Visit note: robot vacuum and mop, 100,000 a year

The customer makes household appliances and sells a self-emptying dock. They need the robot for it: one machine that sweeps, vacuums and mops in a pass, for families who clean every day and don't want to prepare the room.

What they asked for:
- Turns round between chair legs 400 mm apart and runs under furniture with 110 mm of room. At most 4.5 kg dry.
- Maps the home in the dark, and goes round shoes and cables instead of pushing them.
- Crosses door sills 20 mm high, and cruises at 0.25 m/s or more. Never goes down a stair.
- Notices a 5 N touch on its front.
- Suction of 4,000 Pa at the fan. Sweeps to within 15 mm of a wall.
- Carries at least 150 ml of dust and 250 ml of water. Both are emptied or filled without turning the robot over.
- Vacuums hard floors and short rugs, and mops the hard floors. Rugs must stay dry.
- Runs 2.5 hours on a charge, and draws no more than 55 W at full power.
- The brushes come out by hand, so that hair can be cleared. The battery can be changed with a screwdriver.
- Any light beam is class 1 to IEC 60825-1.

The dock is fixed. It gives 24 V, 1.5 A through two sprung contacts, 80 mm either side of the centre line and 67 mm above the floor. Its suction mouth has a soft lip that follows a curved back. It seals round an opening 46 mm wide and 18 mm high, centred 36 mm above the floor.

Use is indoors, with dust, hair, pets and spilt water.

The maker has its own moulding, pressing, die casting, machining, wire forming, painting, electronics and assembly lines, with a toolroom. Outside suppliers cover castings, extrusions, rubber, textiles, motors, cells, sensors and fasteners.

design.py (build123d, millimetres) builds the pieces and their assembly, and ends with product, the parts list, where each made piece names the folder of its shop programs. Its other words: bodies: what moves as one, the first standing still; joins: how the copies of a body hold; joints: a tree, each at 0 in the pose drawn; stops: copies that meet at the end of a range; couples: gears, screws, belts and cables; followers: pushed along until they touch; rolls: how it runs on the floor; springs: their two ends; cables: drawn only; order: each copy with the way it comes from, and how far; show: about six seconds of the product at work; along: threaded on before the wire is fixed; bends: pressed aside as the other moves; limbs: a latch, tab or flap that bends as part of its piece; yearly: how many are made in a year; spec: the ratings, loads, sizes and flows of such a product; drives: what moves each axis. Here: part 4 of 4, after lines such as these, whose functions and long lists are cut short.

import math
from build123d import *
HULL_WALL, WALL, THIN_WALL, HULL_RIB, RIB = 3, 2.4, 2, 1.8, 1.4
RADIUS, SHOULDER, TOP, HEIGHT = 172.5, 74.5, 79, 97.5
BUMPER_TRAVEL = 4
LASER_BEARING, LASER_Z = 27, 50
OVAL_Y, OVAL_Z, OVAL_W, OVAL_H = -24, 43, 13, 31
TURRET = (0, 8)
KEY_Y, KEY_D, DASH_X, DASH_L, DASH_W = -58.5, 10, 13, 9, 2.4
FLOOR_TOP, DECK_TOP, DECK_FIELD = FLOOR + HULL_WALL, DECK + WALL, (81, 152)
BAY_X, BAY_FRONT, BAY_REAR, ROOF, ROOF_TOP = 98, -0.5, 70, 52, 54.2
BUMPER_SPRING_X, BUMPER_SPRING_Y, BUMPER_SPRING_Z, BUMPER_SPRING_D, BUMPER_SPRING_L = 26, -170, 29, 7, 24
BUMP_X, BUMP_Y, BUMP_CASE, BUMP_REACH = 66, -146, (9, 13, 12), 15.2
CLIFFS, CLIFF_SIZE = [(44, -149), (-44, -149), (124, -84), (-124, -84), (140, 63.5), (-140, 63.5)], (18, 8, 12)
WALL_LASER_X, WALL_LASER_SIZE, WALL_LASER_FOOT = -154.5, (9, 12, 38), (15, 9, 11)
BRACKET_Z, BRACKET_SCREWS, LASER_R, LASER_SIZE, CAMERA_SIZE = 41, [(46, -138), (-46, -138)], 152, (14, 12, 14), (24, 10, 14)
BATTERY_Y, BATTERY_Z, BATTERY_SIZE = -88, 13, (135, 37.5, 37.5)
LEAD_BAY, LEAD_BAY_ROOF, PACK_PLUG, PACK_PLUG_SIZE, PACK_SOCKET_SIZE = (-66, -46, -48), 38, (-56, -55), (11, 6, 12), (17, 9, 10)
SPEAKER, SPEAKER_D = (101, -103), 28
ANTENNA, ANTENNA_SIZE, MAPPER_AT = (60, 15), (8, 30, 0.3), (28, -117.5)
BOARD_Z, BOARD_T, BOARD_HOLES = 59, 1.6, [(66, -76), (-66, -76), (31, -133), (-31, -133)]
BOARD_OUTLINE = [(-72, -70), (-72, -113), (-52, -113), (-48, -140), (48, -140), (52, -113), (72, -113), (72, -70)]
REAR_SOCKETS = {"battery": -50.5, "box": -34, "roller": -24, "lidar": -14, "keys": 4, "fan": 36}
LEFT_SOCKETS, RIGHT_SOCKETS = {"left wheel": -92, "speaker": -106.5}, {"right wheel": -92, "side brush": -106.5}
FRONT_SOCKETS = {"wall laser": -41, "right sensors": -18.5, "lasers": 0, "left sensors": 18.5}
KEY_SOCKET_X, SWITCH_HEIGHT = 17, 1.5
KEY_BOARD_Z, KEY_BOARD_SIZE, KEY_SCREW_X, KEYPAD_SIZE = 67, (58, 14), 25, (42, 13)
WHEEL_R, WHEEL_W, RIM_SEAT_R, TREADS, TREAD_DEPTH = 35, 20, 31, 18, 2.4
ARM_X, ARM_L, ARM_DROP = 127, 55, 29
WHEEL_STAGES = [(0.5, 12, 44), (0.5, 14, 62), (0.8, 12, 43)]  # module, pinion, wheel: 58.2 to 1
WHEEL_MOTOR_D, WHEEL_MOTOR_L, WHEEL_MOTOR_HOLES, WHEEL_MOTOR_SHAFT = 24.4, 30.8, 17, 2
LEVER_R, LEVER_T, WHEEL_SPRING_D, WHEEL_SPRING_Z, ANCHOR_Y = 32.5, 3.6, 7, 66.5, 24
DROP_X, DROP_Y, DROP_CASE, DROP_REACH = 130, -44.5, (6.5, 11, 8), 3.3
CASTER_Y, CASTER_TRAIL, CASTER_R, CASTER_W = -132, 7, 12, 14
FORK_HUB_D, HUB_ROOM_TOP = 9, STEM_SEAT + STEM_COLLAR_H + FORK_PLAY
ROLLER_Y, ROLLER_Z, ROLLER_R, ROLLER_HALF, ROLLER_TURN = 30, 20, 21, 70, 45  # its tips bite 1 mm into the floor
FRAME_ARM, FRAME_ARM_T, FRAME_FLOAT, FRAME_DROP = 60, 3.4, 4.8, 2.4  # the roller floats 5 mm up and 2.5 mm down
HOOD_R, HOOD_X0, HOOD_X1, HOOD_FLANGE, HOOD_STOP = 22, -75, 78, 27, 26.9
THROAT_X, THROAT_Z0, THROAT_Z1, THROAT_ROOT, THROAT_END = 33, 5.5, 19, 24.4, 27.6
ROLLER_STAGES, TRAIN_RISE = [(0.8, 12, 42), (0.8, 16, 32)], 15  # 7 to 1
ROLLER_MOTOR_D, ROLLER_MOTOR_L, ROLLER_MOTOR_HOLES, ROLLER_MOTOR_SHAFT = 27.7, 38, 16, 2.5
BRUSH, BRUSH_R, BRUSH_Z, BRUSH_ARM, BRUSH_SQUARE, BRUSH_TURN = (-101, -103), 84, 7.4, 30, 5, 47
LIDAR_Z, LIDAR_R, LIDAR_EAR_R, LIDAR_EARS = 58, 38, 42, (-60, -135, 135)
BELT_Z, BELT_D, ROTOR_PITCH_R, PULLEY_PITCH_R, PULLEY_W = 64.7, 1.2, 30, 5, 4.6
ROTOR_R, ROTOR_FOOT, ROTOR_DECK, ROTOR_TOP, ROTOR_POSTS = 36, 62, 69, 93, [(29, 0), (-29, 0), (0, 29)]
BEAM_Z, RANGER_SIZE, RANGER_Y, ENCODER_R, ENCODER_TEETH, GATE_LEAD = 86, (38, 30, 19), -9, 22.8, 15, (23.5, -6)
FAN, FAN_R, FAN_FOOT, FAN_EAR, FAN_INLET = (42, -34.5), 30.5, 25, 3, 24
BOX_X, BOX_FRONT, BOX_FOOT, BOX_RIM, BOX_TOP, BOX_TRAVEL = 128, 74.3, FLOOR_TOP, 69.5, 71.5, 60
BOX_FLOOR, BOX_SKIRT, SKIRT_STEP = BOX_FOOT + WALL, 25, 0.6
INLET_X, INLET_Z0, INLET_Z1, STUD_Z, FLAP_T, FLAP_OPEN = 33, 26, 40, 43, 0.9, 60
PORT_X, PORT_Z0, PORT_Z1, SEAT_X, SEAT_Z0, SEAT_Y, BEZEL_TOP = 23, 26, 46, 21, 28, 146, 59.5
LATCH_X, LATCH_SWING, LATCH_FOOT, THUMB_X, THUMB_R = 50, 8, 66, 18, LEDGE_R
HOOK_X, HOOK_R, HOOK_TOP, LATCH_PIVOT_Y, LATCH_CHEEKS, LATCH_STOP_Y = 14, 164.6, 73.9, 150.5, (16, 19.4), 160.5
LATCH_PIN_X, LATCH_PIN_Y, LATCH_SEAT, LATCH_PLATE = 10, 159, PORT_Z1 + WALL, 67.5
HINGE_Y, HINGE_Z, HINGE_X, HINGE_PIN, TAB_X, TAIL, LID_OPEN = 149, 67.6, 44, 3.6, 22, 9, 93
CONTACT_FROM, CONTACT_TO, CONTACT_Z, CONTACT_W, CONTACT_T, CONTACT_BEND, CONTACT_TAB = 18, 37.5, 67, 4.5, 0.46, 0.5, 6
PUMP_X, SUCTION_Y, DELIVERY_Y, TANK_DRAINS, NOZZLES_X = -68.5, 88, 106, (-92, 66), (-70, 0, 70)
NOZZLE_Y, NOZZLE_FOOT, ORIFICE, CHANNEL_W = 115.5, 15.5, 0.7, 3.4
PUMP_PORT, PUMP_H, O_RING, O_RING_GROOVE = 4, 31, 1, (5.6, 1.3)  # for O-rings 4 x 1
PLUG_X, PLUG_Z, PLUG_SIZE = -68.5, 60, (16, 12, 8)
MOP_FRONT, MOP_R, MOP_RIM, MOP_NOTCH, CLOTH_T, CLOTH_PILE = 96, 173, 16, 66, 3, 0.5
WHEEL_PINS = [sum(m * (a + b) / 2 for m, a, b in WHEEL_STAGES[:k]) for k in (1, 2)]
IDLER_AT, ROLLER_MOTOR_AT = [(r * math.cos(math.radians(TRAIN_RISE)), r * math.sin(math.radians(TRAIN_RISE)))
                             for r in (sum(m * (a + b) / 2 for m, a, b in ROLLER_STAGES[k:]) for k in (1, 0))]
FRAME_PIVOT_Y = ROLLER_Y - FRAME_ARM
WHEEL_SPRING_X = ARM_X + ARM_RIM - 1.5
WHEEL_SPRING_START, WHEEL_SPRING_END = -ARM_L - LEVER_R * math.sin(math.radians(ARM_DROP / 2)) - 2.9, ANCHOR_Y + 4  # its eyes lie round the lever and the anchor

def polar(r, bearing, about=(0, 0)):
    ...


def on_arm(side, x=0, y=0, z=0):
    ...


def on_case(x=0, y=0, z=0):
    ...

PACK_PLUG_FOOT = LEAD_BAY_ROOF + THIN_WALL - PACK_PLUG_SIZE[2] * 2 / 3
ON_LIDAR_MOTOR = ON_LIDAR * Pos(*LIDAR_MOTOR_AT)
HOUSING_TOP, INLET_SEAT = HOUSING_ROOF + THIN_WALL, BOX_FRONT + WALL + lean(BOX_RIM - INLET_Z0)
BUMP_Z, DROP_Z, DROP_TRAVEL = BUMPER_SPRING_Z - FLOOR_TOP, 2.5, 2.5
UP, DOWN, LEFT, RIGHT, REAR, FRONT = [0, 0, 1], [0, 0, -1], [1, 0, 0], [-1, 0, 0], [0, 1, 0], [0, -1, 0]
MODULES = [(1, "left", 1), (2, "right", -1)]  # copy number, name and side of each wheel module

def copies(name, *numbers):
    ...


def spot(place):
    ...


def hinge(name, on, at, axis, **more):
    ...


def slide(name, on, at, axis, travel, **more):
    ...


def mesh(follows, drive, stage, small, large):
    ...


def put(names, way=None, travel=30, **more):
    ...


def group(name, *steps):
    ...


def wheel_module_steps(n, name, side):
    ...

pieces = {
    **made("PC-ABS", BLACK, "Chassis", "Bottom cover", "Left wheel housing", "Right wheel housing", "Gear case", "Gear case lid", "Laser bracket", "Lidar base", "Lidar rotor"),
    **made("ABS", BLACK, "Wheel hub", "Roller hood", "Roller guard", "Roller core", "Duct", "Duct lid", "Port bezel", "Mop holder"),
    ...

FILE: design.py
bodies = {
    "chassis": ["Chassis-1"],
    "bumper": ["Bumper-1", "Bumper strip-1", "Window band-1", "Left trim-1", "Right trim-1", "Side window-1", *copies("Strip screw", 6)],
    "caster": ["Caster fork-1", "Caster stem-1", "Caster axle-1"],
    "caster roller": ["Caster roller-1"],
    "roller frame": ["Roller hood-1", "Roller guard-1", "Scraper-1", "Boot-1", "Gear case-1", "Gear case lid-1", "Roller motor-1", "Idler pin-1", "Drive bearing outer-1", "End bearing outer-1", "End cap-1",
                     *copies("Hood screw", 3), *copies("Case screw", 3), *copies("Pivot pin", 2), *copies("Roller motor screw", 2)],
    "roller": ["Roller core-1", "Drive plug-1", "Idle plug-1", "Roller gear-1", "Drive bearing inner-1", "End bearing inner-1", *copies("Roller blade", 2), *copies("Bristle strip", 2)],
    "roller idler": ["Roller idler-1"],
    "roller motor": ["Roller motor rotor-1", "Roller pinion-1"],
    "side brush": ["Brush post-1", "Brush hub-1", *copies("Tuft", 3)],
    "lidar": ["Lidar rotor-1", "Rotor cover-1", "Range finder-1", "Light gate-1", "Turning coil-1", "Lidar bearing outer-1", *copies("Rotor screw", 3)],
    "lidar motor": ["Lidar motor rotor-1", "Lidar pulley-1"],
    "fan": ["Impeller-1"],
    "box": ["Box-1", "Box top-1", "Filter-1", *copies("Fill plug", 2), *copies("Pump seal", 2), "Inlet flap-1", "Port flap-1", "Port bezel-1", "Pump-1", "Box socket-1", "Water plate-1", "Mop holder-1", "Mop cloth-1",
            "Cleaning tool-1", "Tool blade-1", *copies("Charging strip", 2), *copies("Latch spring", 2)],
    "latch": ["Latch-1"],
    "dust lid": ["Dust lid-1", "Lid gasket-1"],
}
joins = [
    ["Lid-1", "Top shell-1", "glue"], ["Dished ring-1", "Top shell-1", "glue"], ["Turret cap-1", "Turret guard-1", "weld"],
    *[[name, "Bumper-1", "glue"] for name in ("Window band-1", "Left trim-1", "Right trim-1", "Side window-1")],
    *[[name, "Laser bracket-1", "glue"] for name in ("Camera-1", *copies("Line laser", 2))],
    *[[name, "Chassis-1", "snap"] for name in ("Wall laser-1", "Box plug-1", "Battery socket-1", *copies("Cliff sensor", 6), *copies("Bump switch", 2))],
    ["Board shield-1", "Main board-1", "press"], ["Cleaning tool-1", "Box top-1", "press"], ["Tool blade-1", "Cleaning tool-1", "glue"],
    ["Speaker-1", "Chassis-1", "glue"], ["Battery pad-1", "Chassis-1", "glue"], ["Battery plug-1", "Battery socket-1", "press"], ["Antenna-1", "Duct lid-1", "glue"],
    ["Caster stem-1", "Caster fork-1", "press"], ["Caster axle-1", "Caster fork-1", "snap"],
    ["Roller guard-1", "Roller hood-1", "snap"], ["Scraper-1", "Roller guard-1", "press"], ["Boot-1", "Roller hood-1", "glue"],
    ["Pivot pin-1", "Gear case-1", "press"], ["Pivot pin-2", "Roller hood-1", "press"], ["Idler pin-1", "Gear case-1", "press"], ["Roller pinion-1", "Roller motor rotor-1", "press"],
    ["Drive bearing outer-1", "Gear case-1", "press"], ["Drive bearing inner-1", "Roller gear-1", "press"], ["End bearing outer-1", "End cap-1", "press"], ["End bearing inner-1", "Idle plug-1", "press"],
    *[[name, "Roller core-1", "press"] for name in ("Drive plug-1", "Idle plug-1")],
    *[[name, "Roller core-1", "glue"] for name in (*copies("Roller blade", 2), *copies("Bristle strip", 2))],
    ["Brush hub-1", "Brush post-1", "press"], *[["Brush hub-1", name, "overmould"] for name in copies("Tuft", 3)],
    ["Lidar pulley-1", "Lidar motor rotor-1", "press"], ["Lidar bearing inner-1", "Lidar base-1", "glue"], ["Lidar bearing outer-1", "Lidar rotor-1", "glue"],
    ["Fixed coil-1", "Lidar base-1", "glue"], ["Turning coil-1", "Lidar rotor-1", "glue"], ["Light gate-1", "Lidar rotor-1", "glue"], ["Range finder-1", "Lidar rotor-1", "glue"],
    ["Duct-1", "Duct lid-1", "weld"], ["Fan gasket-1", "Blower-1", "glue"], ["Mouth gasket-1", "Duct-1", "glue"], ["Muffler-1", "Duct-1", "glue"],
    ["Box top-1", "Box-1", "weld"], ["Water plate-1", "Box-1", "weld"], ["Port bezel-1", "Box-1", "glue"], ["Lid gasket-1", "Dust lid-1", "glue"],
    *[[name, "Box top-1", "press"] for name in copies("Fill plug", 2)],
    *[[name, "Box-1", "press"] for name in ("Filter-1", "Inlet flap-1", "Port flap-1")],
    *[[name, "Box-1", "glue"] for name in ("Box socket-1", *copies("Charging strip", 2))],
    ["Mop holder-1", "Water plate-1", "snap"], ["Mop cloth-1", "Mop holder-1", "glue"],  # the cloth is held by hook tape
]
joints = [
    slide("bumper", "chassis", [0, -RADIUS, LASER_Z], REAR, BUMPER_TRAVEL),  # it also yaws a little in its slots
    hinge("caster", "chassis", [0, CASTER_Y, HUB_ROOM_TOP + 6], UP),
    hinge("caster roller", "caster", [0, CASTER_Y + CASTER_TRAIL, CASTER_R], LEFT),
    hinge("roller frame", "chassis", [0, FRAME_PIVOT_Y, ROLLER_Z], LEFT, range=[-FRAME_DROP, FRAME_FLOAT], lifted=True, holds_by="load"),  # its weight rests on the floor
    hinge("roller", "roller frame", [0, ROLLER_Y, ROLLER_Z], LEFT),
    hinge("roller idler", "roller frame", spot(on_case(*IDLER_AT, 11)), LEFT),
    hinge("roller motor", "roller frame", spot(on_case(*ROLLER_MOTOR_AT)), LEFT),
    hinge("side brush", "chassis", [*BRUSH, FLOOR_TOP], UP),
    hinge("lidar", "chassis", [*TURRET, BELT_Z], UP),
    hinge("lidar motor", "chassis", spot(ON_LIDAR_MOTOR * Pos(0, 0, LIDAR_Z)), UP),
    hinge("fan", "chassis", [*FAN, FAN_FOOT + 6], UP),
    slide("box", "chassis", [0, BOX_FRONT, BOX_FOOT], REAR, BOX_TRAVEL, comes_out=True, after={"latch": LATCH_SWING}),
    hinge("latch", "box", [0, LATCH_PIVOT_Y, LATCH_PLATE], RIGHT, range=[0, LATCH_SWING]),
    hinge("dust lid", "box", [0, HINGE_Y, HINGE_Z], RIGHT, range=[0, LID_OPEN], after={"latch": LATCH_SWING, "box": BOX_TRAVEL}, holds_by="hand"),  # shut, its gasket grips the box
]
stops = [
    {"joint": "bumper", "at": 0, "between": ["Bumper strip-1", "Chassis-1"]}, {"joint": "bumper", "at": BUMPER_TRAVEL, "between": ["Bumper strip-1", "Chassis-1"]},
    {"joint": "roller frame", "at": -FRAME_DROP, "between": ["Roller hood-1", "Bottom cover-1"]}, {"joint": "roller frame", "at": FRAME_FLOAT, "between": ["Roller hood-1", "Chassis-1"]},
    {"joint": "latch", "at": 0, "between": ["Latch-1", "Box top-1"]}, {"joint": "latch", "at": LATCH_SWING, "between": ["Latch-1", "Box-1"]},
    {"joint": "dust lid", "at": 0, "between": ["Dust lid-1", "Box-1"]}, {"joint": "dust lid", "at": LID_OPEN, "between": ["Dust lid-1", "Box-1"]},
    {"joint": "box", "at": 0, "between": ["Box socket-1", "Box plug-1"]},
]
couples = [
    mesh("roller idler", "roller", ROLLER_STAGES[1], "Roller idler-1", "Roller gear-1"),
    mesh("roller motor", "roller idler", ROLLER_STAGES[0], "Roller pinion-1", "Roller idler-1"),
    {"follows": "lidar motor", "drive": "lidar", "between": ["Lidar pulley-1", "Lidar rotor-1"], "belt": "Belt-1"},
]
drives = [
    {"joint": "roller", "by": ["Roller motor-1", "Roller motor rotor-1"], "rated": 0.05, "peak": 0.25, "speed": 7200},
    {"joint": "side brush", "by": ["Brush gearmotor-1", "Brush post-1"], "rated": 0.03, "peak": 0.1, "speed": 1080},
    {"joint": "lidar", "by": ["Lidar motor-1", "Lidar motor rotor-1"], "rated": 0.004, "peak": 0.012, "speed": 1980},
    {"joint": "fan", "by": ["Blower-1", "Impeller-1"], "rated": 0.013, "peak": 0.03, "speed": 120000},
]
followers, springs = [], []
for n, name, side in MODULES:
    arm, housing = f"{name.capitalize()} wheel arm-1", f"{name.capitalize()} wheel housing-1"
    bodies |= {
        f"{name} arm": [arm, f"Arm cover-{n}", f"Wheel motor-{n}", f"Axle bearing outer-{n}", *copies("Arm screw", 4 * n - 3, 4 * n), *copies("Gear pin", 2 * n - 1, 2 * n), *copies("Wheel motor screw", 2 * n - 1, 2 * n)],
        f"{name} wheel": [f"Wheel hub-{n}", f"Tyre-{n}", f"Axle gear-{n}", f"Hub screw-{n}", f"Axle bearing inner-{n}"],
        f"{name} second gear": [f"Second gear-{n}"], f"{name} first gear": [f"First gear-{n}"], f"{name} motor": [f"Wheel motor rotor-{n}", f"Wheel pinion-{n}"],
        f"{name} drop switch": [f"Drop plunger-{n}"], f"{name} bump switch": [f"Bump plunger-{n}"],
    }
    joins += [[f"Tyre-{n}", f"Wheel hub-{n}", "overmould"], [f"Wheel pinion-{n}", f"Wheel motor rotor-{n}", "press"], [f"Axle bearing outer-{n}", arm, "press"], [f"Axle bearing inner-{n}", f"Axle gear-{n}", "press"],
              [f"Drop switch-{n}", housing, "snap"], *[[pin, arm, "press"] for pin in copies("Gear pin", 2 * n - 1, 2 * n)]]
    joints += [
        hinge(f"{name} arm", "chassis", spot(on_arm(side)), LEFT, range=[-ARM_DROP, 0], lifted=True),
        hinge(f"{name} wheel", f"{name} arm", spot(on_arm(side, ARM_L)), LEFT),
        hinge(f"{name} second gear", f"{name} arm", spot(on_arm(side, WHEEL_PINS[1], 0, 8)), LEFT),
        hinge(f"{name} first gear", f"{name} arm", spot(on_arm(side, WHEEL_PINS[0], 0, 8)), LEFT),
        hinge(f"{name} motor", f"{name} arm", spot(on_arm(side)), LEFT),
        slide(f"{name} drop switch", "chassis", [side * DROP_X, DROP_Y, HOUSING_TOP + DROP_Z], REAR, DROP_TRAVEL),
        slide(f"{name} bump switch", "chassis", [side * BUMP_X, BUMP_Y, BUMPER_SPRING_Z], REAR, BUMPER_TRAVEL + 1),
    ]
    stops += [{"joint": f"{name} arm", "at": at, "between": [arm, housing]} for at in (-ARM_DROP, 0)]
    couples += [
        mesh(f"{name} second gear", f"{name} wheel", WHEEL_STAGES[2], f"Second gear-{n}", f"Axle gear-{n}"),
        mesh(f"{name} first gear", f"{name} second gear", WHEEL_STAGES[1], f"First gear-{n}", f"Second gear-{n}"),
        mesh(f"{name} motor", f"{name} first gear", WHEEL_STAGES[0], f"Wheel pinion-{n}", f"First gear-{n}"),
    ]
    drives += [{"joint": f"{name} wheel", "by": [f"Wheel motor-{n}", f"Wheel motor rotor-{n}"], "rated": 0.15, "peak": 0.6, "speed": 490}]
    followers += [{"joint": f"{name} drop switch", "between": [f"Drop plunger-{n}", arm], "toward": -1}, {"joint": f"{name} bump switch", "between": [f"Bump plunger-{n}", "Bumper-1"], "toward": -1}]
    springs += [
        {"copy": f"Wheel spring-{n}", "from": [f"{name} arm", [side * WHEEL_SPRING_X, WHEEL_SPRING_START, WHEEL_SPRING_Z]], "to": ["chassis", [side * WHEEL_SPRING_X, WHEEL_SPRING_END, WHEEL_SPRING_Z]]},
        {"copy": f"Bumper spring-{n}", "from": ["bumper", [side * BUMPER_SPRING_X, BUMPER_SPRING_Y, BUMPER_SPRING_Z]], "to": ["chassis", [side * BUMPER_SPRING_X, BUMPER_SPRING_Y + BUMPER_SPRING_L, BUMPER_SPRING_Z]]},
        {"copy": f"Latch spring-{n}", "from": ["box", [side * LATCH_PIN_X, LATCH_PIN_Y, LATCH_SEAT]], "to": ["latch", [side * LATCH_PIN_X, LATCH_PIN_Y, LATCH_PLATE]]},
    ]

order = [
    put("Chassis-1"),
    put([*copies("Cliff sensor", 6), "Wall laser-1", "Speaker-1", "Box plug-1", "Battery socket-1"], UP, 60),
    *[put([f"Bump switch-{n}", f"Bump plunger-{n}"], UP, 60) for n in (1, 2)],
    put(["Brush gearmotor-1", "Brush post-1"], UP, 70), put(copies("Brush motor screw", 2), DOWN),
    *[step for module in MODULES for step in wheel_module_steps(*module)],
    group("roller", put("Roller core-1"), *[put(name, spot(Rot(ROLLER_TURN + 90 * k, 0, 0) * Pos(*UP))) for k, name in enumerate(("Roller blade-1", "Bristle strip-1", "Roller blade-2", "Bristle strip-2"))],
          put("Drive plug-1", RIGHT), put("Idle plug-1", LEFT), put(["End bearing inner-1", "End bearing outer-1"], LEFT), put("End cap-1", LEFT)),
    group("guard", put("Roller guard-1"), put("Scraper-1", DOWN)),
    group("roller frame", put("Roller hood-1"), put("Gear case-1", RIGHT), put(copies("Hood screw", 3), RIGHT), put("Pivot pin-1", RIGHT), put("Pivot pin-2", LEFT),
          put(["Drive bearing inner-1", "Drive bearing outer-1"], RIGHT), put("Idler pin-1", RIGHT),
          put(["Roller motor-1", "Roller motor rotor-1"], path=[[20, 0, 0], [0, 0, 40]]), put(copies("Roller motor screw", 2), RIGHT),
          put("Roller gear-1", RIGHT, 40), put("Roller idler-1", RIGHT), put("Roller pinion-1", RIGHT), put("Gear case lid-1", RIGHT), put(copies("Case screw", 3), RIGHT),
          put("Boot-1", REAR), put("@roller", path=[[5.5, 0, 0], [0, 0, -50]]), put("@guard", DOWN)),
    put("@roller frame", DOWN, 60),
    put(copies("Bumper spring", 2), UP, 50),
    group("lasers", put("Laser bracket-1"), put(["Camera-1", *copies("Line laser", 2)], UP)),
    put("@lasers", UP, 50), put(copies("Bracket screw", 2), UP),
    put(["Blower-1", "Impeller-1"], UP, 60), put(copies("Blower screw", 3), UP, 50), put("Fan gasket-1", UP),
    group("duct", put("Duct-1"), put("Duct lid-1", UP), put("Mouth gasket-1", REAR), put("Muffler-1", DOWN)),
    put("@duct", UP, 40), put(copies("Duct screw", 3), UP), put("Antenna-1", UP),
    group("lidar rotor", put("Lidar rotor-1"), put("Turning coil-1", DOWN), put(["Lidar bearing inner-1", "Lidar bearing outer-1"], DOWN), put("Light gate-1", DOWN), put("Range finder-1", UP),
          put("Rotor cover-1", UP), put(copies("Rotor screw", 3), UP)),
    group("lidar", put("Lidar base-1"), put("Fixed coil-1", UP), put(["Lidar motor-1", "Lidar motor rotor-1"], DOWN), put(copies("Lidar motor screw", 2), UP), put("Lidar pulley-1", UP),
          put("@lidar rotor", UP), put("Belt-1", in_place="wound")),  # the belt is stretched over both
    put("@lidar", UP, 40), put(copies("Lidar screw", 3), UP, 40),
    put("Main board-1", UP, 40), put(copies("Board screw", 4), UP), put("Board shield-1", UP),
    group("dust lid", put("Dust lid-1"), put("Lid gasket-1", DOWN)),
    group("box", put("Box-1"), put("Water plate-1", DOWN), put(copies("Pump seal", 2), UP, 60), put("Pump-1", UP, 60), put("Box socket-1", FRONT), put(copies("Charging strip", 2), UP),
          put("Inlet flap-1", path=[[0, 15, 0], [0, 0, 60]]), put("Port flap-1", REAR, 40), put("Port bezel-1", REAR), put("Filter-1", UP),
          put(copies("Latch spring", 2), UP), put("Latch-1", UP), put("@dust lid", UP), put("Box top-1", UP), put(copies("Fill plug", 2), UP), put("Cleaning tool-1", UP), put("Tool blade-1", UP)),
    put("@box", REAR, 110),
    group("top", put("Top shell-1"), put("Dished ring-1", UP), put("Turret guard-1", UP), put(copies("Turret screw", 4), DOWN), put("Turret cap-1", UP),
          put("Keypad-1", DOWN), put("Key board-1", DOWN), put(copies("Key screw", 2), DOWN), put("Lid-1", UP)),
    put("@top", UP, 90), put(copies("Shell screw", 8), DOWN, 65),
    group("caster roller", put("Caster roller-1"), put("Caster axle-1", LEFT, 35)),
    group("caster", put("Caster fork-1"), put("Caster stem-1", UP, 40), put("@caster roller", DOWN)),
    put("@caster", DOWN, 45), put("Battery pad-1", DOWN, 60), put("Battery-1", DOWN, 60), put("Battery plug-1", DOWN, 40), put("Bottom cover-1", DOWN), put(copies("Cover screw", 5), DOWN),
    group("bumper", put("Bumper-1"), put(["Window band-1"], FRONT), put(["Left trim-1", "Right trim-1"], FRONT), put("Side window-1", RIGHT)),
    put("@bumper", FRONT, 200), put("Bumper strip-1", DOWN), put(copies("Strip screw", 6), DOWN),
    group("side brush", put(copies("Tuft", 3)), put("Brush hub-1", in_place="poured")),  # the hub is injected round the tufts
    put("@side brush", DOWN, 20), put("Mop holder-1", DOWN), put("Mop cloth-1", DOWN),
]


def lead(d, colours, *way, on="chassis", to=None):
    """A bundle of diameter d, one core of each colour, bent round these corners; its last end may lie on another body."""
    corners, colours = [Vector(*corner) for corner in way], colours.split()
    runs = [(b - a).normalized() for a, b in zip(corners, corners[1:])]
    core = d / (1 + 1 / math.sin(math.pi / len(colours))) if len(colours) > 1 else d
    cores = [{"d": round(core, 1), "finish": f"{colour} rubber", "through": []} for colour in colours]
    aside = Plane((0, 0, 0), z_dir=runs[0]).y_dir if abs(runs[0].Z) > 0.9 else runs[0].cross(Vector(UP)).normalized()
    aside *= (d - core) / 2
    for k, run in enumerate(runs):
        if k:
            aside = aside.rotate(Axis((0, 0, 0), runs[k - 1].cross(run)), runs[k - 1].get_angle(run))
        ends = [3 * d * math.tan(math.radians(run.get_angle(runs[n])) / 2) if 0 <= n < len(runs) else 0 for n in (k - 1, k + 1)]
        for n, wire in enumerate(cores):
            shift = aside.rotate(Axis((0, 0, 0), run), 360 * n / len(cores))
            wire["through"] += [[on, [round(v, 2) for v in at + shift], [round(v, 3) for v in run]] for at in (corners[k] + run * ends[0], corners[k + 1] - run * ends[1])]
    for wire in cores:
        wire["through"][-1][0] = to or on
    return cores


def from_socket(name, straight, across=0):
    """The mouth of one of the main board's sockets, and the first corner of its cable."""
    z, (x, rear), front = BOARD_Z + BOARD_T + 2.2, BOARD_OUTLINE[-1], BOARD_OUTLINE[3][1]
    for sockets, place in ((REAR_SOCKETS, lambda at, out: (at, rear + out, z)), (FRONT_SOCKETS, lambda at, out: (at, front - out, z)),
                           (LEFT_SOCKETS, lambda at, out: (x + out, at, z)), (RIGHT_SOCKETS, lambda at, out: (-x - out, at, z))):
        if name in sockets:
            return [place(sockets[name] + across, out) for out in (-1.5, straight)]


def on_side(side, *way):
    return [(side * x, y, z) for x, y, z in way]


def on_rotor(*way):
    return [(TURRET[0] + x, TURRET[1] + y, z) for x, y, z in way]

# Rails, none of them shown
#   14.4 V, 4 A running, 9 A peak and 10 A fuse: from the battery (protection board, thermistor), by its plug and the battery cable, through the main switch
#   main switch: a MOSFET that the start key turns on and the motion controller holds; off, the pack gives under 0.1 mA
#   a shunt and a voltage divider behind the main switch tell the motion controller the pack's current and voltage; it slows the fan to keep within 55 W, or 30 W in everyday cleaning
#   24 V, 1.5 A: from the dock, by the charging strips, the box's connector and the box cable; a stand-alone charger wakes a flat pack and charges it with 1.6 A to 16.8 V
#   5 V, 1.5 A: step-down converter on the main board, fed by the pack or the dock through a diode each. 3.3 V, 0.5 A: regulator from 5 V
# Drivers and inputs
#   wheel motors, 14.4 V, 0.3 A, 1.2 A peak: a DRV8871 bridge each; encoders, drop switches and rear cliff sensors go to the motion controller by the wheel sockets
#   roller motor, 14.4 V, 0.7 A, 3 A peak, and side brush, 0.1 A, 0.5 A peak: a MOSFET with diode and shunt each, by their own cables
#   blower, 14.4 V, 2.5 A: its own driver, with speed command and speed signal in the fan cable
#   lidar motor, 5 V, 0.1 A: MOSFET; range finder and light gate, 5 V, 0.3 A: through the coils, with data by light through the hub
#   pump, 5 V, 0.1 A: MOSFET, by the box cable; its winding tells that the box is in. Speaker: class D amplifier on 5 V
#   line lasers, camera and wall laser, 3.3 V: to the mapping processor; cliff sensors and bump switches: to the motion controller
#   Wi-Fi: from the mapping processor to the antenna, by its lead. The lidar finds the dock's face while the robot reverses
#   keys: the start key stops every drive; so do the drop switches and the watchdog. There are no brakes
# Signal cables are drawn with fewer cores than their sockets have pins, and without their plugs
cables = [
    *lead(3.2, "red black white", *from_socket("battery", 15), (REAR_SOCKETS["battery"], PACK_PLUG[1], LEAD_BAY_ROOF + THIN_WALL + PACK_SOCKET_SIZE[2])),
    *lead(3.2, "red black white", (*PACK_PLUG, PACK_PLUG_FOOT), (*PACK_PLUG, 22), (PACK_PLUG[0], BATTERY_Y + BATTERY_SIZE[1] / 2, 22)),
    *lead(1.1, "grey", (MAPPER_AT[0] + 6, MAPPER_AT[1] + 6.5, 64.2), (44.5, -100, 66), (44.5, -64, 66), (46, -55, 70.7), (ANTENNA[0], -25, 70.7), (ANTENNA[0], ANTENNA[1] - ANTENNA_SIZE[1] / 2 + 2, 70.7)),
    *lead(3, "red black orange blue", *from_socket("box", 18), (PLUG_X, 0, 58), (PLUG_X, 40, PLUG_Z), (PLUG_X, BAY_REAR - PLUG_SIZE[1], PLUG_Z)),
    *lead(2.8, "red black", *from_socket("roller", 11), (-31, -44, 45), (-9, -24, 39), (-13, -9.4, 34), (HOOD_X0 + ROLLER_MOTOR_L, -9.4, 34), to="roller frame"),
    *lead(1.8, "red black", *from_socket("lidar", 7, -2), (-16, -63, 49), (-13, -52.8, 49)),
    *lead(1.5, "red black yellow", *from_socket("lidar", 5, 2), (-2, -60, 55.2), (9, -44, 55.2), (0, -8, 55.2), (0, TURRET[1] + 4, 55.2), (0, TURRET[1] + 4, LIDAR_Z + THIN_WALL)),
    *lead(1.2, "red black", *on_rotor((0, 6.8, ROTOR_DECK + THIN_WALL), (0, 11, 77), (0, 11, 82), (0, RANGER_Y + RANGER_SIZE[1] / 2, 82)), on="lidar"),
    *lead(1.2, "white black", *on_rotor((GATE_LEAD[0], -2, 67), (*GATE_LEAD, 67), (*GATE_LEAD, 78), (RANGER_SIZE[0] / 2, GATE_LEAD[1], 78)), on="lidar"),
    *lead(2, "white black", *from_socket("keys", 8.5), (4, -61.5, 44), (KEY_SOCKET_X, KEY_Y, 44), (KEY_SOCKET_X, KEY_Y, KEY_BOARD_Z - 2)),
    *lead(3, "red black yellow white", *from_socket("fan", 10), (REAR_SOCKETS["fan"], -60, ROOF)),
    *lead(2.2, "red black", *from_socket("side brush", 18), (BRUSH[0] + 8, RIGHT_SOCKETS["side brush"], FLOOR_TOP + 34)),
    *lead(1.8, "white black", *from_socket("speaker", 26), (SPEAKER[0], LEFT_SOCKETS["speaker"], FLOOR_TOP + 10)),
    *lead(1.8, "white black", *from_socket("lasers", 12), (0, -LASER_R, BRACKET_Z + THIN_WALL + CAMERA_SIZE[2])),
    *lead(1.8, "yellow black", *from_socket("wall laser", 7), (-84, -129, 64.5), (-128, -91, 64.5), (-144.5, -62, 65), (WALL_LASER_X + 1.5, OVAL_Y, 66), (WALL_LASER_X + 1.5, OVAL_Y, FLOOR_TOP + WALL_LASER_SIZE[2])),
    *lead(1.8, "red black", (PLUG_X - 2, BOX_FRONT + 5, PLUG_Z + 1), (PUMP_X - 2, 97, PLUG_Z + 1), (PUMP_X - 2, 97, BOX_FLOOR + PUMP_H), on="box"),
    *lead(1.4, "orange", (PLUG_X + 6, BOX_FRONT + 5, PLUG_Z + 2), (-60, 112, 62), (-60, 150, 64), (-56, 156, CONTACT_Z), (-52.2, 159.4, CONTACT_Z), on="box"),
    *lead(1.4, "black", (PLUG_X + 6, BOX_FRONT + 5, PLUG_Z - 2), (-60, 112, 57), (-60, 155.3, 56.5), (56, 155.3, 56.5), (56, 156, 64), (52.2, 159.4, CONTACT_Z), on="box"),
]
for n, name, side in MODULES:
    tail, laser = ARM_X - WHEEL_MOTOR_L - 6, polar(LASER_R, LASER_BEARING)
    cables += [
        *lead(3, "red black yellow white", *from_socket(f"{name} wheel", 23, -2), *on_side(side, (94, -70, 59), (76, -59, 56), (76, -ARM_L, WHEEL_R), (tail, -ARM_L, WHEEL_R)), to=f"{name} arm"),
        *lead(1.6, "white black", *from_socket(f"{name} wheel", 30, 5), *on_side(side, (114, -35, 63), (DROP_X - DROP_CASE[0] / 2, -35, 63))),
        *lead(1.6, "yellow black", *from_socket(f"{name} wheel", 42, -6), *on_side(side, (145, -62, 61), (145, CLIFFS[4][1], 61), (145, CLIFFS[4][1], FLOOR_TOP + CLIFF_SIZE[2]))),
        *lead(1.6, "red black", *from_socket("lasers", 10, side * 4), *on_side(side, (44, -150, 66), (*laser, 65), (*laser, BRACKET_Z + THIN_WALL + LASER_SIZE[2]))),
        *lead(1.6, "yellow black", *from_socket(f"{name} sensors", 6, -side * 2), *on_side(side, (32, -145, 54), (38, -133, 51), (38, -133, 28), (38, CLIFFS[0][1] + CLIFF_SIZE[1] / 2, 28))),
        *lead(1.4, "white black", *from_socket(f"{name} sensors", 5), *on_side(side, (35, -144, 57), (50, -130, 50), (54, -131, 37.6), (BUMP_X, -135, 37.6), (BUMP_X, -135, FLOOR_TOP + BUMP_CASE[2]))),
        *lead(1.6, "yellow black", *from_socket(f"{name} sensors", 5, side * 2), *on_side(side, (36, -146, 58.5), (52, -143, 59), (72, -129, 60), (104, -120, 59), (*CLIFFS[2], 58), (*CLIFFS[2], FLOOR_TOP + CLIFF_SIZE[2]))),
    ]

product = {
    "name": "Robot vacuum and mop",
    "yearly": 100000,
    "pieces": pieces,
    "bodies": bodies,
    "joins": joins,
    "joints": joints,
    "stops": stops,
    "couples": couples,
    "drives": drives,
    "followers": followers,
    "springs": springs,
    "bends": [["Boot-1", "Box-1"], ["Boot-1", "Chassis-1"]],  # the boot's flange stays in the chassis and only its fold follows the roller frame
    "limbs": [{"name": name.lower(), "of": f"{name}-1", "box": [[-40, 20, -0.1], [40, STUD_Z - 2.1, 2.1]], "at": [0, seat + 0.4, STUD_Z - 2.1], "axis": LEFT, "range": [0, FLAP_OPEN]}
              for name, seat in (("Inlet flap", INLET_SEAT), ("Port flap", SEAT_Y))],
    "rolls": {"along": FRONT, "wheels": [["left wheel", "Tyre-1"], ["right wheel", "Tyre-2"], ["caster roller", "Caster roller-1"]]},
    "cables": cables,
    "order": order,
    "show": [
        {"move": {"lidar": 720, "fan": 1440}, "seconds": 1, "steady": True},
        {"move": {"roll": 400, "lidar": 2880, "fan": 7200, "roller": 3600, "side brush": 1800}, "seconds": 3, "steady": True},
        {"move": {"bumper": BUMPER_TRAVEL, "lidar": 3240, "fan": 7920, "roller": 4320, "side brush": 2160}, "seconds": 0.5, "steady": True},
        {"move": {"bumper": 0, "roll": 200, "caster": 180, "lidar": 4320, "fan": 10800, "roller": 6120, "side brush": 2880}, "seconds": 1.5, "steady": True},
    ],
    "spec": {
        "size": [350, 350, HEIGHT], "grams": 3800, "volts": 14.4, "watts": 55, "run_hours": 2.5,
        "flows": [{"of": "air", "in": [0, ROLLER_Y + THROAT_END - 5, ROLLER_Z + 12], "out": [126, 57, 42], "open": {"inlet flap": FLAP_OPEN}},
                  {"of": "water", "in": [TANK_DRAINS[1], SUCTION_Y, BOX_FLOOR + 2], "out": [0, NOZZLE_Y, CLOTH_T + 2]}],
    },
}
